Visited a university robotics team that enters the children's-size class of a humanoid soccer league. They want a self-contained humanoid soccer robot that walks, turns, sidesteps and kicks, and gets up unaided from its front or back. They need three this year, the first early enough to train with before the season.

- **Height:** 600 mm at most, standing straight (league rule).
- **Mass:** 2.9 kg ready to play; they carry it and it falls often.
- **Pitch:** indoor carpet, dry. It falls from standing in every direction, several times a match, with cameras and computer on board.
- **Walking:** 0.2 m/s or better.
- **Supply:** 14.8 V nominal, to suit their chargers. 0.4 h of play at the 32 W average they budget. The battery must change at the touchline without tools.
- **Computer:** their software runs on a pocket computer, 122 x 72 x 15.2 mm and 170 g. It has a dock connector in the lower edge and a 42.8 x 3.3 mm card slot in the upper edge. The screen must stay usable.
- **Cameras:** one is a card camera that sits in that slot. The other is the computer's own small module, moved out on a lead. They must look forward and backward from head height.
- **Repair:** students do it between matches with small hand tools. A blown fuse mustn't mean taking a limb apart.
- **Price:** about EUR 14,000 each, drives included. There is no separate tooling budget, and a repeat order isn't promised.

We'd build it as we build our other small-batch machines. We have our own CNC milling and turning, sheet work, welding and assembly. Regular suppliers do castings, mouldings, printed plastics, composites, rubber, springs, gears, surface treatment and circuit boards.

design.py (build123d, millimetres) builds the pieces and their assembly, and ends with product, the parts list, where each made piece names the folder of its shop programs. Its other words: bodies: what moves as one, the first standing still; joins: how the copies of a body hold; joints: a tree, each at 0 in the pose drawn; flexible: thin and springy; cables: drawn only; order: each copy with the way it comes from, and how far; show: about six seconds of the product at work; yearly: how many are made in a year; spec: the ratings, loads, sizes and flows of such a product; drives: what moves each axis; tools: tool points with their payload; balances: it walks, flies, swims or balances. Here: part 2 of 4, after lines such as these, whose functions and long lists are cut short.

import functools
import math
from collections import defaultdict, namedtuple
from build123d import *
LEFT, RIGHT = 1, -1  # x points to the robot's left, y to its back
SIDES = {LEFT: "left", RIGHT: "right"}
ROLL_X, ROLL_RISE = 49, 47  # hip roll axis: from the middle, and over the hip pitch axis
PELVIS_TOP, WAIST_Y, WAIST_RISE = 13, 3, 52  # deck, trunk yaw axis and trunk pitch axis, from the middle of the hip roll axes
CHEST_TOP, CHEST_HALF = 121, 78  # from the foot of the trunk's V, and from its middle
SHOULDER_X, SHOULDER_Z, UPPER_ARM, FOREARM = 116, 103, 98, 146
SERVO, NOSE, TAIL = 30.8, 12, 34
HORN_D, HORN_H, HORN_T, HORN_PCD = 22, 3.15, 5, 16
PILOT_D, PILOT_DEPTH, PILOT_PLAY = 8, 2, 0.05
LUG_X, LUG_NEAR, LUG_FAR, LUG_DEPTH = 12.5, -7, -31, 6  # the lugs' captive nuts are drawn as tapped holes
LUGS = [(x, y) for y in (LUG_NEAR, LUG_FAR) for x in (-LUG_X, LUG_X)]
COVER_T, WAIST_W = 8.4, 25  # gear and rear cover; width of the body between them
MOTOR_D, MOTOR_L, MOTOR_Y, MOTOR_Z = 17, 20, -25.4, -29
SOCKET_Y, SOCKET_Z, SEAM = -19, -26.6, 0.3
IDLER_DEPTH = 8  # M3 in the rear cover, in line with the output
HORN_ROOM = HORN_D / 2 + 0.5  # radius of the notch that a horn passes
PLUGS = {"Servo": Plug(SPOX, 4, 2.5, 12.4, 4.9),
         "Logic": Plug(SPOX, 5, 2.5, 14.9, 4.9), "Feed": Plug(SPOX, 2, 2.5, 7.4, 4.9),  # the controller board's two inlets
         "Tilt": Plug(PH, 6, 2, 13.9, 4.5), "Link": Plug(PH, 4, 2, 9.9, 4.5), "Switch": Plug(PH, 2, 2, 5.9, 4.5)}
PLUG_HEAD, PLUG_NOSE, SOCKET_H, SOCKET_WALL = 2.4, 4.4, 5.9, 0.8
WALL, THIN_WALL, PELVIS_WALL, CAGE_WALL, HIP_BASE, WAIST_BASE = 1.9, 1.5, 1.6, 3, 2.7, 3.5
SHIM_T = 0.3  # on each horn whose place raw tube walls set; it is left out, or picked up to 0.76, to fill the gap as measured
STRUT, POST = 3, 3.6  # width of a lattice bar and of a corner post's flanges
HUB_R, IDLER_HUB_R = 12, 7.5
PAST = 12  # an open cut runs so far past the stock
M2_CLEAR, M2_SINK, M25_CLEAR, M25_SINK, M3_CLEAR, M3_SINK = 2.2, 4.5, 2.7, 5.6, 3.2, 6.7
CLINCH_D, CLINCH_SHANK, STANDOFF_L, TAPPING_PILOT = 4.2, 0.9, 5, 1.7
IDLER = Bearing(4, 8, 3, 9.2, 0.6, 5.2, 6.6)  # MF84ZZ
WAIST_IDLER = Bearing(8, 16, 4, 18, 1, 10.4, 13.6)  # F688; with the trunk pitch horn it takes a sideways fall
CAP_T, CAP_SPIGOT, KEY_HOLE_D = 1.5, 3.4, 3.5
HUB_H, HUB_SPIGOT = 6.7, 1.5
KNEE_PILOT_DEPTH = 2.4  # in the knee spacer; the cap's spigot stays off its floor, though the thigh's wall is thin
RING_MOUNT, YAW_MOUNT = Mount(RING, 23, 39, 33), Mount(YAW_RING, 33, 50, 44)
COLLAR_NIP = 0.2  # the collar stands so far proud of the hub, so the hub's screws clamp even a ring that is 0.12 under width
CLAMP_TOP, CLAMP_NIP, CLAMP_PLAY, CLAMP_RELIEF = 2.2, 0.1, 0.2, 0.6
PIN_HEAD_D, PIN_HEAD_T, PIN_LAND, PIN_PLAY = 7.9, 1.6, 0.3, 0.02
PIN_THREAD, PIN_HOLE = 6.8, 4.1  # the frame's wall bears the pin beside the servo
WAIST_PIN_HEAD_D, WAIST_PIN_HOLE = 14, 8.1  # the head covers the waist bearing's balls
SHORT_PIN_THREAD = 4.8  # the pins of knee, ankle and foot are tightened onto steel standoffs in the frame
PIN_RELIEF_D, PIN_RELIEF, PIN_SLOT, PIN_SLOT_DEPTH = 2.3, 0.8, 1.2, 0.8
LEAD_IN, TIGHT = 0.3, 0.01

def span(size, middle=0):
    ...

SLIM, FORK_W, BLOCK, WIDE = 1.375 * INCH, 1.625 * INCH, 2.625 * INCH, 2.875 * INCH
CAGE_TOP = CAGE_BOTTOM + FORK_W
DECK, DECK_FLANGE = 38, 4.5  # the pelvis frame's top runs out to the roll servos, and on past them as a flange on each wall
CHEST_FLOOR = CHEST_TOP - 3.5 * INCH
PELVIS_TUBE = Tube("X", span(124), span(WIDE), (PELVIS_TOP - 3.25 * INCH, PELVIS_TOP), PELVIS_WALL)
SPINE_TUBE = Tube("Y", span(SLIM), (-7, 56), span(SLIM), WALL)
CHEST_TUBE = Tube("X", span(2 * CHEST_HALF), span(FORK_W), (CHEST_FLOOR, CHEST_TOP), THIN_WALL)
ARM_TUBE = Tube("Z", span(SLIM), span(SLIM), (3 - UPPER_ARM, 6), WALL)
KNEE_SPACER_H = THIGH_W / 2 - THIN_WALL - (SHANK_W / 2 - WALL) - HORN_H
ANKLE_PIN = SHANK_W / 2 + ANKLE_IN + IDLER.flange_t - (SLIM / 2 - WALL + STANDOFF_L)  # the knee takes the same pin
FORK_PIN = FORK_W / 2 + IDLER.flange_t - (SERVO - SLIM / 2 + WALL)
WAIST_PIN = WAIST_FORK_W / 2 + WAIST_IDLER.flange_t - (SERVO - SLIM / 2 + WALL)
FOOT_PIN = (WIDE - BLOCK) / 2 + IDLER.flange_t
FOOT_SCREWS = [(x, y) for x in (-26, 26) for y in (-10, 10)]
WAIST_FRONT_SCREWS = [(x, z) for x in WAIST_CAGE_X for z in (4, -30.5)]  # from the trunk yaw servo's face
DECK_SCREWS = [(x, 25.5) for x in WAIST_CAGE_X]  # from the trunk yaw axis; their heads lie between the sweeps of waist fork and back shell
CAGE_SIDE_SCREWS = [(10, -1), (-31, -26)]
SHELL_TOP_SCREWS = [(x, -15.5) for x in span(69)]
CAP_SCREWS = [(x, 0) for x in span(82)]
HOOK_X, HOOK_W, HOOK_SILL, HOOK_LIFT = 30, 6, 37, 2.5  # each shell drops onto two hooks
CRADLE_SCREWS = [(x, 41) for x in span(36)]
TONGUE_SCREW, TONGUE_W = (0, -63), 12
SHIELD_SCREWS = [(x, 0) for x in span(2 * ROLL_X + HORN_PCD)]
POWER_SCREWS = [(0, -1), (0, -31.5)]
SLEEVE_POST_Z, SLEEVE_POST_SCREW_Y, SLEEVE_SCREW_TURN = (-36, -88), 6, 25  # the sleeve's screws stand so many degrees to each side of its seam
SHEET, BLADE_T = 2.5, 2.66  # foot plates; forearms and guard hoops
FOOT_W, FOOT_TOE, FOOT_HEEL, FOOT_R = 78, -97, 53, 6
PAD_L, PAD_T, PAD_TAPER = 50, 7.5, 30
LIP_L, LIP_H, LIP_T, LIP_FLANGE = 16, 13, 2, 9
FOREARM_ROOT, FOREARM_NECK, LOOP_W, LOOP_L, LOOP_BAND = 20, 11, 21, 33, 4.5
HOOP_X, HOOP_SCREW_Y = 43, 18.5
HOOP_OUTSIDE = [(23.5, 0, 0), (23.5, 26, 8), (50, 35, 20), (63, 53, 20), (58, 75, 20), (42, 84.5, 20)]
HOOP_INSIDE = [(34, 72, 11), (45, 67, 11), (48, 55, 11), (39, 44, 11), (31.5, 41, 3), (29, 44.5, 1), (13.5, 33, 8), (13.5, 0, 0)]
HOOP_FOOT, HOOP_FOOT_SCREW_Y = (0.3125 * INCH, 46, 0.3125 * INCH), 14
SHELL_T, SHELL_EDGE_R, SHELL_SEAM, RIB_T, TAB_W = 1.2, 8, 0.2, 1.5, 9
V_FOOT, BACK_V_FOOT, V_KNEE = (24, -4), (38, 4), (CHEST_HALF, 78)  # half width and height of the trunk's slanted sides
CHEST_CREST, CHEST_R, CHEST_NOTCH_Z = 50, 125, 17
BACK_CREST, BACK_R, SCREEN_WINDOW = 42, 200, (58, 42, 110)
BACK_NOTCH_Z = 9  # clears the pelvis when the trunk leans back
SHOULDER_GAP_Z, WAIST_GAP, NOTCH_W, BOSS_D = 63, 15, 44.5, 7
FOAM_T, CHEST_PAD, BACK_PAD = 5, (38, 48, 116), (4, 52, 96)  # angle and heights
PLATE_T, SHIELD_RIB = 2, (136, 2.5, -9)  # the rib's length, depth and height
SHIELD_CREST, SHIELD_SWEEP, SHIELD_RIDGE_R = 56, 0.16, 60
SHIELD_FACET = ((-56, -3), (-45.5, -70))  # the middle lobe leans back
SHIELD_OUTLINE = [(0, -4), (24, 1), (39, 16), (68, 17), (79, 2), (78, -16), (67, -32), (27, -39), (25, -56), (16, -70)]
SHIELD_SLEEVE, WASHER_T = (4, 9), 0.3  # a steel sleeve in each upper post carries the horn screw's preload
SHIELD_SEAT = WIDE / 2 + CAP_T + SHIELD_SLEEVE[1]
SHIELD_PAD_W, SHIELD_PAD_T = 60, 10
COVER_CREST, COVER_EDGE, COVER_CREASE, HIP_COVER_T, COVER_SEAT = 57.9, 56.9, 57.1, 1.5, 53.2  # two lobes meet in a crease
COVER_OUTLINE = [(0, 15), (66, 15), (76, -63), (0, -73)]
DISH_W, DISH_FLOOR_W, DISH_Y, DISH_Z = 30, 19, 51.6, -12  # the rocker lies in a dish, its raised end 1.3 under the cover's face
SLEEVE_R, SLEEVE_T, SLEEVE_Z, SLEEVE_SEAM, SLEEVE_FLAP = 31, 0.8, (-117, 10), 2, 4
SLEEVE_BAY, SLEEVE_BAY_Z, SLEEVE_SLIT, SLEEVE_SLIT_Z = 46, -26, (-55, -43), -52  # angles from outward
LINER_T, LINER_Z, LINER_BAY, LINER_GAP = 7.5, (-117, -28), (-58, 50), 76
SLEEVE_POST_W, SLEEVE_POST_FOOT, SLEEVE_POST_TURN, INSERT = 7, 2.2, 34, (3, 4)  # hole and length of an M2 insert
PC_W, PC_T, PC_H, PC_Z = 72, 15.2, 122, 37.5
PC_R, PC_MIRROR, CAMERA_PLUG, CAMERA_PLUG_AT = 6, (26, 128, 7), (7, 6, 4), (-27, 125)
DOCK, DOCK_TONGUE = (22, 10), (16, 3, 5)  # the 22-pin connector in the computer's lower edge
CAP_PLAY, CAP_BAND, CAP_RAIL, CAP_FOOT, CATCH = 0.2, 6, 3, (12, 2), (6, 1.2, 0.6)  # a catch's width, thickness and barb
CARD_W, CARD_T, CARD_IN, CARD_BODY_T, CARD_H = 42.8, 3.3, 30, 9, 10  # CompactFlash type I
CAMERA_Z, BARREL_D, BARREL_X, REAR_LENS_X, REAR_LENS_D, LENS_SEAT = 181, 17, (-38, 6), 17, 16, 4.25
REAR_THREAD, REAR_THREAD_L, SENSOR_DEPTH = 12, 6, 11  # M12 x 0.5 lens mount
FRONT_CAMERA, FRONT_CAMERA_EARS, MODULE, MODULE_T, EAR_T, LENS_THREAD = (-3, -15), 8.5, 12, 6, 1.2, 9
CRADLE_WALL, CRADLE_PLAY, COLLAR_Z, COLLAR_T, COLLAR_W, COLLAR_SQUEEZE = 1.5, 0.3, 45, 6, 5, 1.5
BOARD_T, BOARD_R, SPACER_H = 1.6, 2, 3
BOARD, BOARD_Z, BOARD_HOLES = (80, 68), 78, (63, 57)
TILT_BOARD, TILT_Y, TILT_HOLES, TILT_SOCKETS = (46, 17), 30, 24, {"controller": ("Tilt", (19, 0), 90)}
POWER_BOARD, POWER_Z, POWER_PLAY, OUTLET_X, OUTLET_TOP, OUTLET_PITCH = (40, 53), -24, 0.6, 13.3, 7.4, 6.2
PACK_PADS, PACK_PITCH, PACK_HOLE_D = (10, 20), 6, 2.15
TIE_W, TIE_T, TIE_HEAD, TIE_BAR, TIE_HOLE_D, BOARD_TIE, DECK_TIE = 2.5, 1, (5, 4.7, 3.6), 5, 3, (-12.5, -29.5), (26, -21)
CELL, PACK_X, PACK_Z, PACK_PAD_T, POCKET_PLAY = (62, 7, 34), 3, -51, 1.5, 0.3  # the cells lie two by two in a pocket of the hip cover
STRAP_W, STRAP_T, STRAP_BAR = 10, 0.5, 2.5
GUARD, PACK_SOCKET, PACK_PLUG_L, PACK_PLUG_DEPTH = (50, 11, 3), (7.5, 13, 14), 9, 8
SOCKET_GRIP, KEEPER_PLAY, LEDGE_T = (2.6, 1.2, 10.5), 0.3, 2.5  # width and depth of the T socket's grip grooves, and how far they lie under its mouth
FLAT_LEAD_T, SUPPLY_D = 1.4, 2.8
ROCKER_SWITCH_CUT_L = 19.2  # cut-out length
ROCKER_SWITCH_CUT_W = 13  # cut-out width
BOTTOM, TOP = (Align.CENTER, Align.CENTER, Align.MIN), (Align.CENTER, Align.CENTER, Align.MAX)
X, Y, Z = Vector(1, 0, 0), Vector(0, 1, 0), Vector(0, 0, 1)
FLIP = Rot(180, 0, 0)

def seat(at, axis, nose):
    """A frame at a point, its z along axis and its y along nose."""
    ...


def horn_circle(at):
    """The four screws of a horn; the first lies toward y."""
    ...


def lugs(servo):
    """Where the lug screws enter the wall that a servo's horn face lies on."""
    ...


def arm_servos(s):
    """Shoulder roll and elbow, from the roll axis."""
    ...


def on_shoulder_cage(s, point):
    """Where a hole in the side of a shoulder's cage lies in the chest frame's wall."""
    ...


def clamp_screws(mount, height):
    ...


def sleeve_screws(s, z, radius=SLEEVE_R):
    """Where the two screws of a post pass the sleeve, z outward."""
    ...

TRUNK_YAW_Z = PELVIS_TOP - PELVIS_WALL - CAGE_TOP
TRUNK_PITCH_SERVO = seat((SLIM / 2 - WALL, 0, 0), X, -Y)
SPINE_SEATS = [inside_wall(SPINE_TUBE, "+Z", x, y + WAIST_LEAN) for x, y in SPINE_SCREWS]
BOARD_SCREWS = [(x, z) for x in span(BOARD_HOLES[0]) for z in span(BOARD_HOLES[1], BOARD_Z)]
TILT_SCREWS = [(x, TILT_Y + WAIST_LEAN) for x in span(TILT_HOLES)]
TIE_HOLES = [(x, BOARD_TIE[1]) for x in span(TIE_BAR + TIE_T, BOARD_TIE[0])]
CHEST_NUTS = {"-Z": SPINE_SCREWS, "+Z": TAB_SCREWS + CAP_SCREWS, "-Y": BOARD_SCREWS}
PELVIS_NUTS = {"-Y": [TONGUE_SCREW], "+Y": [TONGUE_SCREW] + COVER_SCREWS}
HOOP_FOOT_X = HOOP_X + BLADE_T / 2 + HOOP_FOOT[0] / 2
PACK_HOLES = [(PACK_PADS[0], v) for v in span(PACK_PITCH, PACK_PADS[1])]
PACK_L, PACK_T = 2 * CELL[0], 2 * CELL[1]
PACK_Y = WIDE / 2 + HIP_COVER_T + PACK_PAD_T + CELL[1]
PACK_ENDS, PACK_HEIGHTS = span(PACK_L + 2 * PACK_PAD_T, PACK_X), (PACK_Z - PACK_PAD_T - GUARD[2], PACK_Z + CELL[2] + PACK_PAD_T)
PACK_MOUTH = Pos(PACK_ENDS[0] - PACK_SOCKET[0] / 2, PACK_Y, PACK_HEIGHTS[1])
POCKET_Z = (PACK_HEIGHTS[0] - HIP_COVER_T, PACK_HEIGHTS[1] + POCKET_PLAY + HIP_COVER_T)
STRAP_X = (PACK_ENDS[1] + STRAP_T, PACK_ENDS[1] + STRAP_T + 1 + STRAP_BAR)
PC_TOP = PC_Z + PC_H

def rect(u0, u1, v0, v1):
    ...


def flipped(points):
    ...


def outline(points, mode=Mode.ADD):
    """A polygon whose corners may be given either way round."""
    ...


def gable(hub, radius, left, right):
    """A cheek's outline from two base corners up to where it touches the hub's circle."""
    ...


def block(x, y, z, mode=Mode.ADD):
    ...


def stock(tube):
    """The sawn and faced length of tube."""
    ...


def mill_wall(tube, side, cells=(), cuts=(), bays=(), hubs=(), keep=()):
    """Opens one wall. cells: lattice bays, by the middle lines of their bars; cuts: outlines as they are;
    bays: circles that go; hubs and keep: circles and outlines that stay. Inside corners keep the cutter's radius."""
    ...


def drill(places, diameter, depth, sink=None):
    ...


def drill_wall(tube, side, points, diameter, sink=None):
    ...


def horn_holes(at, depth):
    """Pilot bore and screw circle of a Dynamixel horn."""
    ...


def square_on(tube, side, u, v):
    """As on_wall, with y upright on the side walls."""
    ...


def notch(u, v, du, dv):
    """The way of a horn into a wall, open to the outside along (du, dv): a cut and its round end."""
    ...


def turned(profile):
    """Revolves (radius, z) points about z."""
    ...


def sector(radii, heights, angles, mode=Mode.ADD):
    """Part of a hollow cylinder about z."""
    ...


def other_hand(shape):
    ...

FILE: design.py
def make_pelvis_frame():
    """The power board comes out through the window in its rear wall."""
    t = PELVIS_TUBE
    out, end, edge, deep, tongue = t.x[1] + PAST, t.z[0] - PAST, WIDE / 2 - DECK_FLANGE, WIDE / 2 + PAST, TONGUE_W / 2
    window = rect(*span(POWER_BOARD[0] + 2 * POWER_PLAY), *span(POWER_BOARD[1] + 2 * POWER_PLAY, POWER_Z))
    jamb, sill = window[1][0] + STRUT, window[1][1] - POST
    cage_screws = [(x, z + TRUNK_YAW_Z) for x, z in WAIST_FRONT_SCREWS]
    (_, high), (side, low) = cage_screws[-2:]
    u, cross = side - 2, (0, (high + low) / 2)
    braced = [[(u, high), (u, low), cross], [(-u, high), (-u, low), cross], [(-u, high), (u, high), cross], [(-u, low), (u, low), cross]]
    flank = [(ROLL_X, -HUB_R + 2), (ROLL_X, PELVIS_TOP + PAST), (out, PELVIS_TOP + PAST), (out, end), (tongue, end)]
    front = [[(side + 4, high), (DECK - 4, high), (DECK - 4, -15), (side + 4, -24)], [(tongue, -42)] + flank]
    rear = [[(jamb, -1), (DECK - 1, -13), (jamb, -29)], [(tongue, sill), (jamb, sill), (jamb, -35)] + flank]
    wells = [[(DECK, -edge), (ROLL_X, -edge), (ROLL_X, -deep), (out, -deep), (out, deep), (ROLL_X, deep), (ROLL_X, edge), (DECK, edge)],
             [(15, -31), (DECK_TIE[0], -31), (DECK_TIE[0], -13)], [(25, 29), (DECK - 4, 29), (DECK - 4, 12)]]
    with BuildPart() as part:
        stock(t)
        mill_wall(t, "+Z", cuts=wells + [flipped(c) for c in wells], bays=[(0, WAIST_Y, YAW_MOUNT.clamp_d / 2 + 0.5)])
        mill_wall(t, "-Z", cuts=[rect(tongue, out, -deep, deep), rect(-out, -tongue, -deep, deep)])
        for wall, cells, half, whole in (("-Y", braced, front, []), ("+Y", [], rear, [window])):
            mill_wall(t, wall, cells=cells, cuts=half + [flipped(c) for c in half] + whole, hubs=[(s * ROLL_X, 0, HUB_R) for s in SIDES])
            for s in SIDES:
                horn_holes(square_on(t, wall, s * ROLL_X, 0), t.wall)
            drill_wall(t, wall, PELVIS_NUTS[wall], CLINCH_D)
        drill_wall(t, "-Y", cage_screws, M3_CLEAR)  # wide, for the scatter of the tube's walls
        drill_wall(t, "+Z", [(x, y + WAIST_Y) for x, y in DECK_SCREWS], M3_CLEAR)
        drill_wall(t, "+Z", [(-DECK_TIE[0] - TIE_BAR - TIE_T / 2, DECK_TIE[1])], TIE_HOLE_D)
    return part.part


def make_spine():
    """Holds the trunk pitch servo, lying on its side, under the chest frame's floor; its tail is a level shelf for the tilt board"""
    t = SPINE_TUBE
    inner, end, heel = SLIM / 2 - WALL, t.y[1] + PAST, TAIL + 1
    way_in, bay = notch(0, 0, -1, 0)
    bracket = [(heel, t.z[0] - PAST), (heel, 0), (t.y[1], inner - POST), (end, inner - POST), (end, t.z[0] - PAST)]
    with BuildPart() as part:
        stock(t)
        mill_wall(t, "+X", cuts=[way_in, rect(15, 31, -8.5, 8.5), bracket], bays=[bay])
        mill_wall(t, "-X", cuts=[rect(8, 31, -12, 12), bracket])
        mill_wall(t, "-Z", cuts=[rect(-inner, inner, -1, end)])
        drill(lugs(TRUNK_PITCH_SERVO), M2_CLEAR, WALL, M2_SINK)
        drill(SPINE_SEATS, M25_CLEAR, WALL, M25_SINK)
        drill_wall(t, "+Z", TILT_SCREWS, CLINCH_D)
        drill_wall(t, "-X", [(0, 0)], WAIST_PIN_HOLE)
    return part.part


def make_chest_frame():
    t = CHEST_TUBE
    out, end, deep, floor = CHEST_HALF + PAST, t.z[0] - PAST, FORK_W / 2 + PAST, 37
    flank = [[(floor, end), (floor, HOOK_SILL - 3), (62, 68), (CHEST_HALF, 88), (out, 88), (out, end)],
             rect(41, 48, SHOULDER_Z + SOCKET_Y - 8, SHOULDER_Z + SOCKET_Y + 8), [(53, 73), (73, 96), (73, 108), (58, 108), (58, 98), (53, 98)],
             [(37, 48), (53, 67), (37, 67)], rect(*span(HOOK_W + 4, HOOK_X), HOOK_SILL, HOOK_SILL + 6)]
    flanks = flank + [flipped(c) for c in flank]
    low, high, mid = 52, 103, (0, 77.5)
    with BuildPart() as part:
        stock(t)
        mill_wall(t, "-Z", cuts=[rect(floor, out, -deep, deep), rect(-out, -floor, -deep, deep), rect(18, 32, -14, 14), rect(-32, -18, -14, 14),
                                 rect(*span(DOCK[0] + 2), *span(DOCK[1] + 2))])
        mill_wall(t, "+Z", cuts=[rect(*span(PC_W + 1.2), *span(PC_T + 3)), rect(57, 74, -15, 15), rect(-74, -57, -15, 15)])
        mill_wall(t, "-Y", cuts=flanks + [rect(-6, 6, CHEST_FLOOR + t.wall + 0.5, 42)],  # the dock's lead and its plug pass here
                  cells=[[(-28, low), (28, low), mid], [(-28, high), (28, high), mid], [(-28, low), (-28, high), mid], [(28, low), (28, high), mid]])
        mill_wall(t, "+Y", cuts=flanks + [rect(-32, 32, 46, 115)])
        for side in ("-Y", "+Y"):
            drill_wall(t, side, [on_shoulder_cage(s, p) for s in SIDES for p in CAGE_SIDE_SCREWS], M2_CLEAR)
        drill_wall(t, "-Y", CRADLE_SCREWS, 2.4)
        for side, nuts in CHEST_NUTS.items():
            drill_wall(t, side, nuts, CLINCH_D)
        drill_wall(t, "+Z", [(s * HOOP_FOOT_X, y) for s in SIDES for y in span(2 * HOOP_FOOT_SCREW_Y)], M3_CLEAR)
    return part.part


@functools.cache
def make_arm_frame_left():
    t = ARM_TUBE
    rim, ear = -3, 5.5
    e, top, bottom = SLIM / 2 - POST + STRUT / 2, rim - STRUT / 2, t.z[0] + STRUT / 2
    upper, lower = -TAIL - 2, TAIL + 2 - UPPER_ARM
    middle = [[(-e, upper), (e, upper), (e, lower)], [(-e, upper), (e, lower), (-e, lower)]]
    high, low, over = rect(-e, e, upper, top), rect(-e, e, bottom, lower), rect(*span(SLIM + 2 * PAST), rim, t.z[1] + PAST)
    post_screws = [(y, z) for z in SLEEVE_POST_Z for y in span(2 * SLEEVE_POST_SCREW_Y)]
    with BuildPart() as part:
        stock(t)
        mill_wall(t, "+Y", cells=middle + [low], cuts=[over, rect(-8.5, 8.5, upper + 2, -15)], bays=[(0, 0, HORN_ROOM)])
        mill_wall(t, "+X", cells=middle + [high], cuts=[over, rect(-8.5, 8.5, 15 - UPPER_ARM, lower - 2)], bays=[(0, -UPPER_ARM, HORN_ROOM)])
        mill_wall(t, "-X", cells=middle + [high, rect(-e, e, SLEEVE_POST_Z[1], lower)], cuts=[over], keep=[rect(-e, e, *span(2 * STRUT, z)) for z in SLEEVE_POST_Z])
        mill_wall(t, "-Y", cells=middle + [high, low], cuts=[over], hubs=[(0, 0, ear)], keep=[gable((0, 0), ear, (-e, rim), (e, rim))])
        for servo in arm_servos(LEFT):
            drill(lugs(servo), M2_CLEAR, WALL, M2_SINK)
        drill_wall(t, "-Y", [(0, 0)], PIN_HOLE)
        drill_wall(t, "-X", post_screws, 2)  # M2
    return part.part


def make_arm_frame_right():
    return other_hand(make_arm_frame_left())


def make_hoop_foot():
    with BuildPart() as part:
        Box(*HOOP_FOOT, align=BOTTOM)
        drill([Pos(0, y, HOOP_FOOT[2]) for y in span(2 * HOOP_FOOT_SCREW_Y)], 3, HOOP_FOOT[2])  # M3
        drill([seat((HOOP_FOOT[0] / 2, y, HOOP_FOOT[2] / 2), X, Z) for y in span(2 * HOOP_SCREW_Y)], M3_CLEAR, HOOP_FOOT[0])
    return part.part


# ======================================================================== turned pieces
SPIGOT_R, KEY_R = (PILOT_D - PILOT_PLAY) / 2, KEY_HOLE_D / 2


def make_horn_cap():
    """Lies over a cheek; its spigot centres the cheek on the horn."""
    r, c = HORN_D / 2, LEAD_IN
    with BuildPart() as part:
        turned([(KEY_R, -CAP_SPIGOT), (SPIGOT_R - c, -CAP_SPIGOT), (SPIGOT_R, c - CAP_SPIGOT), (SPIGOT_R, 0), (r, 0), (r, CAP_T), (KEY_R, CAP_T)])
        drill(horn_circle(Pos(0, 0, CAP_T)), M2_CLEAR, CAP_T)
    return part.part


def make_knee_spacer():
    r, c, h = HORN_D / 2, LEAD_IN, KNEE_SPACER_H
    with BuildPart() as part:
        turned([(KEY_R, -HUB_SPIGOT), (SPIGOT_R - c, -HUB_SPIGOT), (SPIGOT_R, c - HUB_SPIGOT), (SPIGOT_R, 0), (r, 0), (r, h - c), (r - c, h), (KEY_R, h)])
        drill([Pos(0, 0, h)], PILOT_D, KNEE_PILOT_DEPTH)
        drill(horn_circle(Pos(0, 0, h)), M2_CLEAR, h)
    return part.part


HUB_FACE = HUB_H - COLLAR_NIP  # from a hub's foot, which lies on the horn's shim


def hub_flange(mount):
    return CAGE_TOP + mount.ring.flange_t - mount.ring.width - HORN_H - SHIM_T


def collar_height(mount):
    return HUB_H - hub_flange(mount) - mount.ring.width


def hub(mount):
    """Carries a horn's torque through a ring bearing, which slips over it by hand and lands on its flange; its spigot centres the fork's base"""
    r, j, c, flange, top = mount.shoulder_d / 2, (mount.ring.bore - PIN_PLAY) / 2, LEAD_IN, hub_flange(mount), HUB_FACE + HUB_SPIGOT
    with BuildPart() as part:
        turned([(KEY_R, 0), (r, 0), (r, flange), (j, flange), (j, HUB_FACE - c), (j - c, HUB_FACE),
                (SPIGOT_R, HUB_FACE), (SPIGOT_R, top - c), (SPIGOT_R - c, top), (KEY_R, top)])
        drill(horn_circle(Pos(0, 0, HUB_FACE)), M2_CLEAR, HUB_FACE)
    return part.part


def collar(mount):
    """Lies between the inner ring and the fork"""
    return ring(mount.ring.bore + PILOT_PLAY, mount.shoulder_d, collar_height(mount))


def clamp(mount):
    """Screws the outer ring's flange down; z = 0 is the top of the cage"""
    r, recess, bore, flange = mount.clamp_d / 2, (mount.ring.flange_d + CLAMP_PLAY) / 2, (mount.ring.outer_d + CLAMP_RELIEF) / 2, mount.ring.flange_t
    with BuildPart() as part:
        turned([(recess, CLAMP_NIP), (r, CLAMP_NIP), (r, CLAMP_TOP), (bore, CLAMP_TOP), (bore, flange), (recess, flange)])
        drill(clamp_screws(mount, CLAMP_TOP), M2_CLEAR, CLAMP_TOP, M2_SINK)
    return part.part


def make_ring_hub():
    return hub(RING_MOUNT)


def make_ring_collar():
    return collar(RING_MOUNT)


def make_ring_clamp():
    return clamp(RING_MOUNT)


def make_yaw_hub():
    return hub(YAW_MOUNT)


def make_yaw_collar():
    return collar(YAW_MOUNT)


def make_bearing_clamp():
    return clamp(YAW_MOUNT)


def make_horn_shim():
    """The screws and the cap's spigot pass it freely"""
    with BuildPart() as part:
        Cylinder(HORN_D / 2, SHIM_T, align=BOTTOM)
        drill([Pos(0, 0, SHIM_T)], PILOT_D + 0.4, SHIM_T)
        drill(horn_circle(Pos(0, 0, SHIM_T)), M2_CLEAR + 0.2, SHIM_T)
    return part.part


def idler_pin(length, thread=PIN_THREAD, idler=IDLER, head_d=PIN_HEAD_D):
    """A slotted shoulder pin with an M3 end; z = 0 lies on the bearing's inner ring."""
    r, land, head, c = (idler.bore - PIN_PLAY) / 2, idler.inner_d / 2, head_d / 2, LEAD_IN
    top, tip, neck = PIN_LAND + PIN_HEAD_T, -length - thread, PIN_RELIEF_D / 2
    with BuildPart() as part:
        turned([(0, tip), (1.5 - c, tip), (1.5, tip + c), (1.5, -length - PIN_RELIEF), (neck, -length - PIN_RELIEF), (neck, -length), (r, -length), (r, 0),
                (land, 0), (land, PIN_LAND), (head, PIN_LAND), (head, top), (0, top)])
        block(span(2 * head_d), span(PIN_SLOT), (top - PIN_SLOT_DEPTH, top), Mode.SUBTRACT)
    return part.part


def make_foot_pin():
    return idler_pin(FOOT_PIN, SHORT_PIN_THREAD)


def make_ankle_pin():
    return idler_pin(ANKLE_PIN, SHORT_PIN_THREAD)


def make_fork_pin():
    return idler_pin(FORK_PIN)


def make_waist_pin():
    return idler_pin(WAIST_PIN, idler=WAIST_IDLER, head_d=WAIST_PIN_HEAD_D)


def make_foot_plate():
    with BuildPart() as part:
        with BuildSketch():
            with Locations((0, (FOOT_TOE + FOOT_HEEL) / 2)):
                RectangleRounded(FOOT_W, FOOT_HEEL - FOOT_TOE, FOOT_R)
        extrude(amount=SHEET)
        drill([Pos(y, x) * FLIP for x, y in FOOT_SCREWS], M25_CLEAR, SHEET, M25_SINK)
    return part.part


def make_sole_pad():
    """Its broad face, at z = 0, is glued under the plate."""
    inset = PAD_T * math.tan(math.radians(PAD_TAPER))
    with BuildPart() as part:
        with BuildSketch():
            RectangleRounded(FOOT_W, PAD_L, FOOT_R)
        with BuildSketch(Plane.XY.offset(PAD_T)):
            RectangleRounded(FOOT_W - 2 * inset, PAD_L - 2 * inset, FOOT_R - inset)
        loft(ruled=True)
    return part.part


def make_toe_lip():
    with BuildPart() as part:
        with BuildSketch(Plane.XZ):
            outline([(0, 0), (LIP_FLANGE, 0), (LIP_FLANGE, 1), (LIP_T + 2, LIP_T), (LIP_T, LIP_T + 3), (LIP_T, LIP_H), (0, LIP_H)])
        extrude(amount=LIP_L / 2, both=True)
        fillet(part.edges().filter_by(Axis.X).group_by(Axis.Z)[-1], 4)
    return part.part


def make_forearm():
    """The elbow axis is z, and the arm hangs toward -y."""
    loop = LOOP_L / 2 - FOREARM
    with BuildPart() as part:
        with BuildSketch() as blade:
            Circle(HUB_R)
            half = [(FOREARM_ROOT / 2, 0), (FOREARM_ROOT / 2, -30), (FOREARM_NECK / 2, -85), (FOREARM_NECK / 2, loop)]
            outline(half + flipped(half)[::-1])
            with Locations((0, loop)):
                SlotOverall(LOOP_L, LOOP_W, rotation=90)
            fillet([v for v in blade.vertices() if abs(abs(v.X) - FOREARM_NECK / 2) < 0.01 and v.Y < -90 or -HUB_R < v.Y < -1], 6)
            with Locations((0, loop)):
                SlotOverall(LOOP_L - 2 * LOOP_BAND, LOOP_W - 2 * LOOP_BAND, rotation=90, mode=Mode.SUBTRACT)
        extrude(amount=BLADE_T)
        horn_holes(Pos(0, 0, BLADE_T), BLADE_T)
    return part.part

def make_guard_hoop():
    corners = HOOP_INSIDE + HOOP_OUTSIDE
    half = [corner[:2] for corner in corners]
    with BuildPart() as part:
        with BuildSketch() as hoop:
            outline(half + flipped(half)[::-1])
            for u, v, radius in corners:
                if radius:
                    fillet([p for p in hoop.vertices() if math.dist((abs(p.X), p.Y), (u, v)) < 0.01], radius)
        extrude(amount=BLADE_T)
        drill([Pos(u, HOOP_FOOT[2] / 2, BLADE_T) for u in span(2 * HOOP_SCREW_Y)], 3, BLADE_T)  # M3
    return part.part


def trunk_form(crest, radius, foot, wall):
    """The V of the trunk under a crowned face that looks toward -y."""
    slope = (V_KNEE[0] - foot[0]) / (V_KNEE[1] - foot[1])
    side = [(foot[0] + slope * (z - foot[1]) - wall * math.hypot(1, slope), z) for z in (foot[1] - 4 - wall, CHEST_TOP + 2 + wall)]
    with BuildPart() as form:
        with BuildSketch(Plane.XZ):
            outline(side + flipped(side)[::-1])
        extrude(amount=crest + 10, both=True)
        with Locations((0, radius - crest, CHEST_TOP / 2)):
            Cylinder(radius - wall, 2 * CHEST_TOP, mode=Mode.INTERSECT)
        crown = form.faces().filter_by(GeomType.CYLINDER)[0]
        fillet([e for e in crown.edges() if e.bounding_box().size.Z > 1], SHELL_EDGE_R - wall)
    return form.part


def trunk_shell(crest, radius, foot, notch_z):
    """Drops with two hooks into the chest frame's wall, and is screwed down by two tabs on its top."""
    wall, ledge, sill = FORK_W / 2, HOOP_OUTSIDE[0][0] + 0.5, HOOK_SILL + 0.3
    lip = THIN_WALL + 0.4 - wall
    add(trunk_form(crest, radius, foot, 0))
    add(trunk_form(crest, radius, foot, SHELL_T), mode=Mode.SUBTRACT)
    with BuildPart() as inside:
        block(span(2 * CHEST_HALF), (-crest, -ledge), (CHEST_TOP - RIB_T, CHEST_TOP))
        with BuildSketch(*[Plane.YZ.offset(s * HOOK_X) for s in SIDES]):
            outline([(-crest, sill - 2.5), (-wall, sill - 2.5), (-wall, sill), (lip, sill), (lip, sill - 1.5), (lip + 0.7, sill - 2.2), (lip + 2, sill - 2.2),
                     (lip + 2, sill + 2.5), (-crest, sill + 2.5)])
        extrude(amount=HOOK_W / 2, both=True)
        add(trunk_form(crest, radius, foot, SHELL_T / 2), mode=Mode.INTERSECT)
    add(inside.part)
    block(span(2 * CHEST_HALF), (-crest - 1, -SHELL_SEAM / 2), (foot[1], CHEST_TOP), Mode.INTERSECT)
    for s in SIDES:
        block((s * 60, s * (CHEST_HALF + 1)), span(FORK_W + 1), (SHOULDER_GAP_Z, CHEST_TOP + 1), Mode.SUBTRACT)
    block(span(2 * CHEST_HALF), span(2 * WAIST_GAP), (V_FOOT[1] - 1, WAIST_GAP), Mode.SUBTRACT)
    with BuildSketch(Plane.XZ.offset(WAIST_GAP)) as gate:
        with Locations((0, V_FOOT[1])):
            RectangleRounded(NOTCH_W, 2 * (notch_z - V_FOOT[1]), 2)
    extrude(gate.sketch, crest, mode=Mode.SUBTRACT)
    for x, y in SHELL_TOP_SCREWS:
        block(span(TAB_W, x), (-ledge - 6, y + 3.5), (CHEST_TOP, CHEST_TOP + RIB_T))
    drill([Pos(x, y, CHEST_TOP + RIB_T) for x, y in SHELL_TOP_SCREWS], M25_CLEAR + 0.2, RIB_T)


def make_chest_shell():
    with BuildPart() as part:
        trunk_shell(CHEST_CREST, CHEST_R, V_FOOT, CHEST_NOTCH_Z)
    return part.part


def make_back_shell():
    width, low, high = SCREEN_WINDOW
    with BuildPart() as part:
        trunk_shell(BACK_CREST, BACK_R, BACK_V_FOOT, BACK_NOTCH_Z)
        with BuildSketch(Plane.XZ):
            with Locations((0, (low + high) / 2)):
                RectangleRounded(width, high - low, 3)
        extrude(amount=BACK_CREST + 1, mode=Mode.SUBTRACT)
    return part.part


def make_chest_pad():
    with BuildPart() as part:
        sector((CHEST_R - SHELL_T - FOAM_T, CHEST_R - SHELL_T), CHEST_PAD[1:], span(CHEST_PAD[0]))
    return part.part


def make_back_pad():
    with BuildPart() as part:
        sector((BACK_R - SHELL_T - FOAM_T, BACK_R - SHELL_T), BACK_PAD[1:], span(BACK_PAD[0]))
    return part.part


def shield_plan(wall):
    """The shield seen from above: two swept wings on a round ridge, filled back to the pelvis frame."""
    half = SHIELD_OUTLINE[4][0] + 5
    with BuildSketch() as plan:
        outline([(0, wall - SHIELD_CREST), (half, wall - SHIELD_CREST + SHIELD_SWEEP * half), (half, -WIDE / 2), (-half, -WIDE / 2), (-half, wall - SHIELD_CREST + SHIELD_SWEEP * half)])
        fillet(plan.vertices().sort_by(Axis.Y)[0], SHIELD_RIDGE_R - wall)
    return plan.sketch


def shield_form(wall):
    (y0, z0), (y1, z1) = SHIELD_FACET
    with BuildPart() as form:
        extrude(shield_plan(wall), 80, both=True)
        split(bisect_by=Plane((0, y0 + wall, z0), z_dir=(0, z0 - z1, y1 - y0)))
    return form.part


def cover_posts(points, out, foot, top, hole, rim=0):
    """Screw posts of a pelvis cover that looks toward out; the heads lie sunk."""
    feet = [seat(out * foot + Vector(x, 0, z), out, Z) for x, z in points]
    with Locations(*feet):
        Cylinder(BOSS_D / 2, top - foot + rim, align=BOTTOM)
    with Locations(*[at * Pos(0, 0, top - foot) for at in feet]):
        Cylinder(BOSS_D / 2 - 0.8, 5, align=BOTTOM, mode=Mode.SUBTRACT)
        Hole(hole / 2 + 0.1, top - foot)


def make_pelvis_shield():
    length, depth, z = SHIELD_RIB
    with BuildPart() as part:
        add(shield_form(0))
        with BuildPart(mode=Mode.SUBTRACT):
            add(shield_form(PLATE_T))
            with BuildPart(mode=Mode.SUBTRACT):
                block(span(length), (-SHIELD_CREST, 0), span(PLATE_T, z))
                add(shield_form(PLATE_T + depth), mode=Mode.SUBTRACT)
        with BuildSketch(Plane.XZ) as lobes:
            outline(SHIELD_OUTLINE + flipped(SHIELD_OUTLINE[1:])[::-1])
            fillet(lobes.vertices(), 12)
        extrude(amount=SHIELD_CREST + 1, mode=Mode.INTERSECT)
        cover_posts(SHIELD_SCREWS, -Y, WIDE / 2 + CAP_T, SHIELD_SEAT, SHIELD_SLEEVE[0])
        cover_posts([TONGUE_SCREW], -Y, WIDE / 2, SHIELD_SEAT, M25_CLEAR)
    return part.part


def make_shield_pad():
    with BuildPart() as part:
        with BuildSketch():
            add(shield_plan(PLATE_T))
            Rectangle(SHIELD_PAD_W, 2 * SHIELD_CREST, mode=Mode.INTERSECT)
        extrude(amount=SHIELD_PAD_T)
    return part.part


def make_pack_pad():
    """Keeps the soft cells off the walls of their pocket"""
    with BuildPart() as part:
        Box(PACK_L, PACK_HEIGHTS[1] - PACK_HEIGHTS[0], PACK_PAD_T, align=BOTTOM)
    return part.part


def make_guard_pad():
    """Keeps the protection board and the pocket's roof off the cells"""
    with BuildPart() as part:
        Box(PACK_L, PACK_T, PACK_PAD_T, align=BOTTOM)
    return part.part


def make_end_pad():
    """Keeps the socket and the strap off the cells"""
    with BuildPart() as part:
        Box(PACK_T, CELL[2], PACK_PAD_T, align=BOTTOM)
    return part.part


def make_hip_cover():
    """Looks toward +y. A closed box on its inside carries a fall past the cells, which slide in from the robot's left"""
    half, wall, top = COVER_OUTLINE[2][0] + 1, HIP_COVER_T, COVER_OUTLINE[0][1]
    front, far_end = WIDE / 2, PACK_MOUTH.position.X - PACK_SOCKET[0] / 2 - POCKET_PLAY
    room_y, room_z = (front + wall, 2 * PACK_Y - front - wall + POCKET_PLAY), (POCKET_Z[0] + wall, POCKET_Z[1] - wall)
    with BuildPart() as part:
        with BuildSketch():
            with BuildLine():
                face = ThreePointArc((0, COVER_CREASE), (half / 2, COVER_CREST), (half, COVER_EDGE))
                back = ThreePointArc((0, COVER_CREASE - wall), (half / 2, COVER_CREST - wall), (half, COVER_EDGE - wall))
                Line(face @ 1, back @ 1)
                mirror(about=Plane.YZ)
            make_face()
        extrude(amount=80, both=True)
        with BuildSketch(Plane.XZ) as plate:
            outline(COVER_OUTLINE[1:] + flipped(COVER_OUTLINE[1:3])[::-1])
            fillet(plate.vertices().group_by(Axis.Y)[-1], 20)
            fillet([v for v in plate.vertices() if v.Y < -50], 6)
        extrude(amount=-COVER_CREST - 1, mode=Mode.INTERSECT)

        block((far_end - wall, STRAP_X[1]), (front, COVER_EDGE), POCKET_Z)
        block((far_end, STRAP_X[1]), room_y, room_z, Mode.SUBTRACT)
        block((PACK_ENDS[1], STRAP_X[1] - STRAP_BAR), span(STRAP_W + 1, PACK_Y), POCKET_Z, Mode.SUBTRACT)  # the strap's slots
        with Locations(PACK_MOUTH):
            Box(PACK_SOCKET[0] + 2 * POCKET_PLAY, PACK_SOCKET[1] + 2 * POCKET_PLAY, POCKET_PLAY + wall, align=BOTTOM, mode=Mode.SUBTRACT)

        # The pack's socket slides in over two ledges, which take the plug's push, and between two keepers in its grip grooves, which take the pull
        mouth, near_end = PACK_MOUTH.position, PACK_ENDS[0] - POCKET_PLAY
        groove_w, groove_depth, groove_drop = SOCKET_GRIP
        for end, side_wall in zip((-1, 1), room_y):
            for reach, thickness, height in (((PACK_PITCH + SUPPLY_D) / 2, LEDGE_T, mouth.Z - PACK_SOCKET[2] - KEEPER_PLAY / 2 - LEDGE_T / 2),
                                             (PACK_SOCKET[1] / 2 - groove_depth, groove_w - 2 * KEEPER_PLAY, mouth.Z - groove_drop)):
                with BuildSketch(Plane.XZ.offset(-side_wall)) as rib:
                    outline(rect(far_end, near_end, *span(thickness, height)))
                    chamfer(rib.vertices().group_by(Axis.X)[-1], 0.7)
                extrude(amount=side_wall - PACK_Y - end * (reach + KEEPER_PLAY))

        for heights, skin, crest, mode in (((POCKET_Z[1], top), wall, COVER_EDGE, Mode.ADD), ((DISH_Z, top), 0, COVER_CREST, Mode.SUBTRACT)):
            side = [(DISH_FLOOR_W / 2 + skin, DISH_Y - skin), (DISH_W / 2 + skin, crest)]
            with BuildSketch(Plane.XY.offset(heights[0])):
                outline(side + flipped(side)[::-1])
            extrude(amount=heights[1] - heights[0], mode=mode)
        block(span(ROCKER_SWITCH_CUT_W), (DISH_Y - wall, DISH_Y), span(ROCKER_SWITCH_CUT_L + 0.2), Mode.SUBTRACT)  # cut-out of a 21 x 15 rocker switch
        cover_posts(PELVIS_NUTS["+Y"], Y, front, COVER_SEAT, M25_CLEAR, rim=COVER_CREASE - COVER_SEAT)
    return part.part


@functools.cache
def make_arm_sleeve_left():
    """A sheet rolled round the upper arm, its seam toward the chest; angles count from outward. Without its four screws it springs off the arm, and takes the liner with it."""
    radii, wide = (SLEEVE_R - SLEEVE_T, SLEEVE_R), (SLEEVE_R - 2, SLEEVE_R + 2)
    low, high = SLEEVE_Z[0] - SLEEVE_FLAP, SLEEVE_Z[1]
    with BuildPart() as part:
        sector(radii, (low, high), span(360 - SLEEVE_SEAM))
        sector(wide, (low, SLEEVE_Z[0]), span(360 - 2 * SLEEVE_BAY), Mode.SUBTRACT)
        sector(wide, (SLEEVE_BAY_Z, high), span(2 * SLEEVE_BAY, 180), Mode.SUBTRACT)
        sector(wide, (low, SLEEVE_SLIT_Z), SLEEVE_SLIT, Mode.SUBTRACT)  # the forearm swings up in it
        drill([at * Pos(0, 0, 1) for z in SLEEVE_POST_Z for at in sleeve_screws(LEFT, z)], M2_CLEAR + 0.2, SLEEVE_T + 2)
    return part.part


def make_arm_sleeve_right():
    return other_hand(make_arm_sleeve_left())


@functools.cache
def make_sleeve_liner_left():
    outer = SLEEVE_R - SLEEVE_T
    with BuildPart() as part:
        sector((outer - LINER_T, outer), LINER_Z, span(360 - LINER_GAP))
        sector((outer - LINER_T - 1, outer + 1), (LINER_Z[0], SLEEVE_SLIT_Z), LINER_BAY, Mode.SUBTRACT)
    return part.part


def make_sleeve_liner_right():
    return other_hand(make_sleeve_liner_left())


# ======================================================================== holders
def make_sleeve_post():
    """Stands on the arm frame's inner wall, under the sleeve's seam; z is the arm's axis"""
    radius, foot = SLEEVE_R - SLEEVE_T, -SLIM / 2 - SLEEVE_POST_FOOT
    heads = [seat((foot, y, 0), -X, Z) for y in span(2 * SLEEVE_POST_SCREW_Y)]
    with BuildPart() as part:
        sector((SLIM / 2, radius), span(SLEEVE_POST_W), span(2 * SLEEVE_POST_TURN, 180))
        block((-SLIM / 2, 0), span(SLIM), span(SLEEVE_POST_W), Mode.SUBTRACT)
        block((-radius, foot), span(2 * SLEEVE_POST_SCREW_Y + 4.6), span(SLEEVE_POST_W), Mode.SUBTRACT)
        drill(heads, M2_CLEAR + 0.2, SLEEVE_POST_FOOT)
        drill(sleeve_screws(LEFT, 0, radius), INSERT[0], INSERT[1] + 1)
    return part.part


def make_computer_cradle():
    """Stands on the chest frame's floor, and grips the computer's foot through a foam collar"""
    pocket, recess = ((PC_W + 2 * gap, PC_T + 2 * gap) for gap in (CRADLE_PLAY, COLLAR_W - COLLAR_SQUEEZE))
    floor, top, front = CHEST_FLOOR + THIN_WALL, COLLAR_Z + COLLAR_T, THIN_WALL - FORK_W / 2
    with BuildPart() as part:
        for (w, t), low in ((pocket, PC_Z - CRADLE_WALL), (recess, COLLAR_Z - CRADLE_WALL)):
            with BuildSketch(Plane.XY.offset(low)):
                RectangleRounded(w + 2 * CRADLE_WALL, t + 2 * CRADLE_WALL, CRADLE_WALL)
            extrude(amount=top - low)
        block(span(2 * CRADLE_SCREWS[1][0] - 2), span(PC_T / 2), (floor, PC_Z - CRADLE_WALL))
        posts = [seat((x, front, z), Y, Z) for x, z in CRADLE_SCREWS]
        with Locations(*posts):
            Cylinder(BOSS_D / 2, -pocket[1] / 2 - front, align=BOTTOM)
        for (w, t), low in ((pocket, PC_Z), (recess, COLLAR_Z)):
            block(span(w), span(t), (low, top), Mode.SUBTRACT)
        block(span(DOCK[0] + 0.2), span(DOCK[1] + 0.2), (floor, PC_Z), Mode.SUBTRACT)
        drill([p * FLIP for p in posts], TAPPING_PILOT, 7)
    return part.part


def make_computer_cap():
    """Screwed to the chest frame, it holds the computer down and guides its edges; two catches hold the camera card in its slot."""
    wall, (foot_w, foot_t), (catch_w, catch_t, barb) = CRADLE_WALL, CAP_FOOT, CATCH
    with BuildPart() as part:
        for gap, mode in ((CAP_PLAY + wall, Mode.ADD), (CAP_PLAY, Mode.SUBTRACT)):
            with BuildSketch(Plane.XZ) as front:
                outline(rect(*span(PC_W + 2 * gap), CHEST_TOP, PC_TOP + gap - CAP_PLAY))
                fillet(front.vertices().group_by(Axis.Y)[-1], PC_R + gap - CAP_PLAY)
            extrude(amount=PC_T / 2 + gap, both=True, mode=mode)
        block(span(PC_W - 2 * CAP_RAIL), span(2 * PC_T), (CHEST_TOP, PC_TOP - CAP_BAND), Mode.SUBTRACT)
        block(span(CARD_W + 2 * CAP_PLAY), span(CARD_BODY_T + 2 * CAP_PLAY), (PC_TOP, PC_TOP + wall), Mode.SUBTRACT)
        root, ledge = CARD_W / 2 + CAP_PLAY, PC_TOP + CARD_H + 0.1
        catch = [(root, PC_TOP + wall), (root + catch_t, PC_TOP + wall), (root + catch_t, ledge + 1.4), (root, ledge + 1.4), (CARD_W / 2 - barb, ledge), (root, ledge)]
        with BuildSketch(Plane.XZ):
            outline(catch)
            outline(flipped(catch))
        extrude(amount=catch_w / 2, both=True)
        for s, (x, _) in zip((-1, 1), CAP_SCREWS):
            block((s * (PC_W / 2 + CAP_PLAY), x + s * 3), span(foot_w), (CHEST_TOP, CHEST_TOP + foot_t))
        drill([Pos(*p, CHEST_TOP + foot_t) for p in CAP_SCREWS], M25_CLEAR + 0.2, foot_t)
    return part.part


def make_computer_collar():
    """Foam, squeezed by 30 % between cradle and computer"""
    w, t = PC_W - 2 * COLLAR_SQUEEZE, PC_T - 2 * COLLAR_SQUEEZE
    with BuildPart() as part:
        with BuildSketch():
            Rectangle(w + 2 * COLLAR_W, t + 2 * COLLAR_W)
            Rectangle(w, t, mode=Mode.SUBTRACT)
        extrude(amount=COLLAR_T)
    return part.part


def make_camera_mount():
    """A saddle on the card camera that carries the front camera."""
    x, y = FRONT_CAMERA
    low, high = PC_TOP + CARD_H - 3, PC_TOP + CARD_H + 2.5
    with BuildPart() as part:
        block(span(CARD_W - 4), (y, -CARD_BODY_T / 2), (low, high))
        block(span(2 * FRONT_CAMERA_EARS + 5, x), (y, -BARREL_D / 2 - 0.3), (high, CAMERA_Z + 4))
        fillet(part.edges().filter_by(Axis.Y).group_by(Axis.Z)[-1], 2)
        drill([seat((u, y, CAMERA_Z), -Y, Z) for u in span(2 * FRONT_CAMERA_EARS, x)], TAPPING_PILOT, 7)
    return part.part


def board(size, holes, more=(), more_d=0):
    with BuildPart() as part:
        with BuildSketch():
            RectangleRounded(*size, BOARD_R)
            with Locations(*holes):
                Circle(M25_CLEAR / 2, mode=Mode.SUBTRACT)
        extrude(amount=BOARD_T)
        if more:
            drill([Pos(*p, BOARD_T) for p in more], more_d, BOARD_T)
    return part.part


def make_controller_board():
    return board(BOARD, [(x, z - BOARD_Z) for x, z in BOARD_SCREWS], TIE_HOLES, TIE_HOLE_D)


def make_tilt_board():
    return board(TILT_BOARD, [(x, 0) for x, _ in TILT_SCREWS])


def make_power_board():
    return board(POWER_BOARD, [(x, z - POWER_Z) for x, z in POWER_SCREWS], PACK_HOLES, PACK_HOLE_D)


# ======================================================================== bought units
def make_servo_case():
    half, plug = SERVO / 2, PLUGS["Servo"]
    with BuildPart() as part:
        with BuildSketch() as plan:
            outline(rect(-half, half, -TAIL, NOSE))
            chamfer(plan.vertices().group_by(Axis.Y)[-1], 7)
            fillet(plan.vertices(), 1.5)
        extrude(amount=-SERVO)
        with BuildSketch(Plane.XY.offset(-COVER_T), Plane.XY.offset(COVER_T + SEAM - SERVO)):  # the seams of the two covers
            add(plan.sketch)
            add(offset(plan.sketch, -SEAM, mode=Mode.PRIVATE), mode=Mode.SUBTRACT)
        extrude(amount=-SEAM, mode=Mode.SUBTRACT)
        for side in (-1, 1):  # the body is narrower than its two covers, which carry the lugs
            block((side * WAIST_W / 2, side * half), (-TAIL, -3), (COVER_T - SERVO, -COVER_T), Mode.SUBTRACT)
            for depth, wall in ((PLUG_HEAD, 0), (PLUG_HEAD + PLUG_NOSE, SOCKET_WALL)):
                block((side * (half - depth), side * half), span(plug.length - 2 * wall, SOCKET_Y), span(plug.width - 2 * wall, SOCKET_Z), Mode.SUBTRACT)
        with Locations((0, MOTOR_Y, MOTOR_Z)):
            Cylinder(MOTOR_D / 2, MOTOR_L, align=BOTTOM, mode=Mode.SUBTRACT)
        block(span(MOTOR_D - 2), (-TAIL, MOTOR_Y), (MOTOR_Z + 0.5, MOTOR_Z + 11), Mode.SUBTRACT)  # the motor's can lies open here
        Hole(HORN_D / 2 + 0.3, HORN_T - HORN_H + 0.4)
        Hole(3.03, 9)
        drill([Pos(x, y, z) for x, y in LUGS for z in (0, -SERVO)], 2, LUG_DEPTH)  # M2
        drill([Pos(0, 0, -SERVO)], 3, IDLER_DEPTH)  # M3
    return part.part


def make_servo_motor():
    with BuildPart() as part:
        with Locations((0, MOTOR_Y, MOTOR_Z)):
            Cylinder(MOTOR_D / 2, MOTOR_L, align=BOTTOM)
    return part.part


def make_servo_horn():
    """Output shaft, splined horn and centre screw, which turn as one."""
    r, low, floor = HORN_D / 2, HORN_H - HORN_T, HORN_H - PILOT_DEPTH
    with BuildPart() as part:
        turned([(0, -8.95), (3, -8.95), (3, low), (r, low), (r, HORN_H - LEAD_IN), (r - LEAD_IN, HORN_H), (PILOT_D / 2, HORN_H), (PILOT_D / 2, floor), (0, floor)])
        drill(horn_circle(Pos(0, 0, HORN_H)), 2, HORN_T)  # M2
    return part.part


def wire_plug(plug):
    """Its back lies at z = 0, and is flush with the side of a servo."""
    with BuildPart() as part:
        Box(plug.width, plug.length, PLUG_HEAD, align=TOP)
        Box(plug.width - 2 * SOCKET_WALL + TIGHT, plug.length - 2 * SOCKET_WALL + TIGHT, PLUG_HEAD + PLUG_NOSE, align=TOP)
        with GridLocations(0, plug.pitch, 1, plug.pins):
            Box(1.6, 1.4, 1, align=TOP, mode=Mode.SUBTRACT)
    return part.part


def board_socket(plug):
    """Stands on z = 0; its pins and key aren't drawn"""
    with BuildPart() as part:
        Box(plug.width, plug.length, SOCKET_H, align=BOTTOM)
        with Locations((0, 0, SOCKET_H)):
            Box(plug.width - 2 * SOCKET_WALL, plug.length - 2 * SOCKET_WALL, PLUG_NOSE, align=TOP, mode=Mode.SUBTRACT)
    return part.part


def inner_ring(b):
    """z = 0 is the underside of the outer ring's flange."""
    with BuildPart() as part:
        turned(rect(b.bore / 2, b.inner_d / 2, b.flange_t - b.width, b.flange_t))
    return part.part


def outer_ring(b):
    low = b.flange_t - b.width
    with BuildPart() as part:
        turned([(b.inner_d / 2 + 0.05, low + 0.2), (b.outer_d / 2, low + 0.2), (b.outer_d / 2, low), (b.outside / 2, low), (b.outside / 2, 0), (b.flange_d / 2, 0), (b.flange_d / 2, b.flange_t),
                (b.outer_d / 2, b.flange_t), (b.outer_d / 2, b.flange_t - 0.2), (b.inner_d / 2 + 0.05, b.flange_t - 0.2)])
    return part.part


def make_computer():
    """Pocket PC, its screen toward +y."""
    with BuildPart() as part:
        block(span(PC_W), span(PC_T), (PC_Z, PC_TOP))
        fillet(part.edges().filter_by(Axis.Y), PC_R)
        fillet(part.faces().filter_by(Axis.Y).edges(), 2.5)
        block(span(55), (PC_T / 2 - 0.8, PC_T / 2), (PC_Z + 27, PC_Z + 100), Mode.SUBTRACT)  # touch screen
        with Locations(*[seat((x, PC_T / 2, PC_Z + 19), Y, Z) for x in (-24, -13, 0, 13, 24)]):
            Hole(3.5, 0.4)  # keys
        block(span(CARD_W), span(CARD_T), (PC_TOP - CARD_IN, PC_TOP), Mode.SUBTRACT)  # CompactFlash slot
        with Locations((0, 0, PC_Z)):
            Box(*DOCK_TONGUE, align=BOTTOM, mode=Mode.SUBTRACT)  # serial and charging socket
        with Locations((CAMERA_PLUG_AT[0], -PC_T / 2, CAMERA_PLUG_AT[1])):
            Box(*CAMERA_PLUG, mode=Mode.SUBTRACT)  # socket of its own camera, which is taken out and set on the head
        x, z, size = PC_MIRROR
        block(span(size, x), (-PC_T / 2, 0.6 - PC_T / 2), span(size, z), Mode.SUBTRACT)  # that camera's window
        drill([seat((x, 0.6 - PC_T / 2, z), -Y, Z)], size / 2, 1)
    return part.part


def make_dock_plug():
    """Stands on the spine, in the floor of the cradle, and the computer is pushed down onto it"""
    with BuildPart() as part:
        block(span(DOCK[0]), span(DOCK[1]), (CHEST_FLOOR, PC_Z))
        with Locations((0, 0, PC_Z)):
            Box(DOCK_TONGUE[0] + TIGHT, DOCK_TONGUE[1] + TIGHT, DOCK_TONGUE[2], align=BOTTOM)
    return part.part


def make_camera_plug():
    """Half of it stands out of the computer's back."""
    with BuildPart() as part:
        Box(CAMERA_PLUG[0] + TIGHT, CAMERA_PLUG[1], CAMERA_PLUG[2] + TIGHT)
    return part.part


def make_camera_card():
    with BuildPart() as part:
        block(span(CARD_W), span(CARD_BODY_T), (PC_TOP, PC_TOP + CARD_H))
        fillet(part.edges().filter_by(Axis.Z), 1.5)
        block(span(CARD_W + TIGHT), span(CARD_T + TIGHT), (PC_TOP - CARD_IN, PC_TOP))
    return part.part


def make_camera_head():
    with BuildPart() as part:
        with Locations(seat((BARREL_X[0], 0, CAMERA_Z), X, Z)):
            Cylinder(BARREL_D / 2, BARREL_X[1] - BARREL_X[0], align=BOTTOM)
        fillet(part.edges().filter_by(GeomType.CIRCLE).sort_by(Axis.X)[0], 7)
        block(span(CARD_W - 2), span(CARD_BODY_T - 1), (PC_TOP + CARD_H, CAMERA_Z))
        with Locations(seat((REAR_LENS_X, 0, CAMERA_Z), Y, Z)):
            Cylinder(REAR_LENS_D / 2 + 2.5, 2 * LENS_SEAT)
            Hole(REAR_LENS_D / 2, CARD_BODY_T)
    return part.part


def make_camera_barrel():
    """The card camera's light-tight barrel; the sensor lies on the floor of its blind lens seat."""
    r, floor = REAR_LENS_D / 2, LENS_SEAT - SENSOR_DEPTH
    with BuildPart() as part:
        turned([(0, -17), (r - 3, -17), (r, -12), (r, LENS_SEAT), (REAR_THREAD / 2, LENS_SEAT), (REAR_THREAD / 2, floor), (0, floor)])
        with Locations((0, 0, floor)):
            Box(7, 6, 1, align=BOTTOM)
    return part.part


def make_rear_lens():
    r, end = REAR_THREAD / 2, LENS_SEAT - REAR_THREAD_L
    with BuildPart() as part:
        turned([(0, end), (r, end), (r, LENS_SEAT), (11, LENS_SEAT), (11, 15), (9.5, 16), (9.5, 24), (11.5, 27), (11.5, 38), (10, 40), (8.5, 40), (8, 39), (4, 40.5), (0, 41)])
    return part.part


def make_front_camera():
    with BuildPart() as part:
        Box(MODULE, MODULE, MODULE_T, align=BOTTOM)
        with BuildSketch():
            SlotCenterToCenter(2 * FRONT_CAMERA_EARS, 5)
        extrude(amount=EAR_T)
        drill([Pos(x, 0, EAR_T) for x in span(2 * FRONT_CAMERA_EARS)], 2.4, EAR_T)
        drill([Pos(0, 0, MODULE_T)], LENS_THREAD, 4)
    return part.part


def make_wide_converter():
    with BuildPart() as part:
        turned([(0, -3.5), (LENS_THREAD / 2, -3.5), (LENS_THREAD / 2, 0), (5.8, 0), (5.8, 4), (7, 7), (7, 14), (4.5, 14), (3.5, 11), (0, 11.5)])
    return part.part


def make_cell():
    with BuildPart() as part:
        Box(*CELL, align=BOTTOM)
        fillet(part.edges().filter_by(Axis.Y), 1)
    return part.part


def make_pack_guard():
    with BuildPart() as part:
        Box(*GUARD, align=BOTTOM)
    return part.part


def make_pack_socket():
    """T plug with a grip groove in each narrow side; its mouth, at z = 0, looks upward."""
    groove_w, groove_depth, groove_drop = SOCKET_GRIP
    with BuildPart() as part:
        Box(*PACK_SOCKET, align=TOP)
        with Locations(*[(0, y, -groove_drop) for y in span(PACK_SOCKET[1])]):
            Box(PACK_SOCKET[0], 2 * groove_depth, groove_w, mode=Mode.SUBTRACT)
        Box(PACK_SOCKET[0] - 3, PACK_SOCKET[1] - 3, PACK_PLUG_DEPTH, align=TOP, mode=Mode.SUBTRACT)
    return part.part


def make_pack_plug():
    """Its two blades are drawn as one tongue"""
    with BuildPart() as part:
        Box(*PACK_SOCKET[:2], PACK_PLUG_L, align=BOTTOM)
        Box(PACK_SOCKET[0] - 3 + TIGHT, PACK_SOCKET[1] - 3 + TIGHT, PACK_PLUG_DEPTH, align=TOP)
    return part.part


def band(u, v, thickness, width):
    """A closed band round a rectangle in x and z."""
    with BuildPart() as part:
        with BuildSketch(Plane.XZ):
            outline(rect(*u, *v))
            offset(amount=thickness)
            outline(rect(*u, *v), Mode.SUBTRACT)
        extrude(amount=width / 2, both=True)
    return part.part
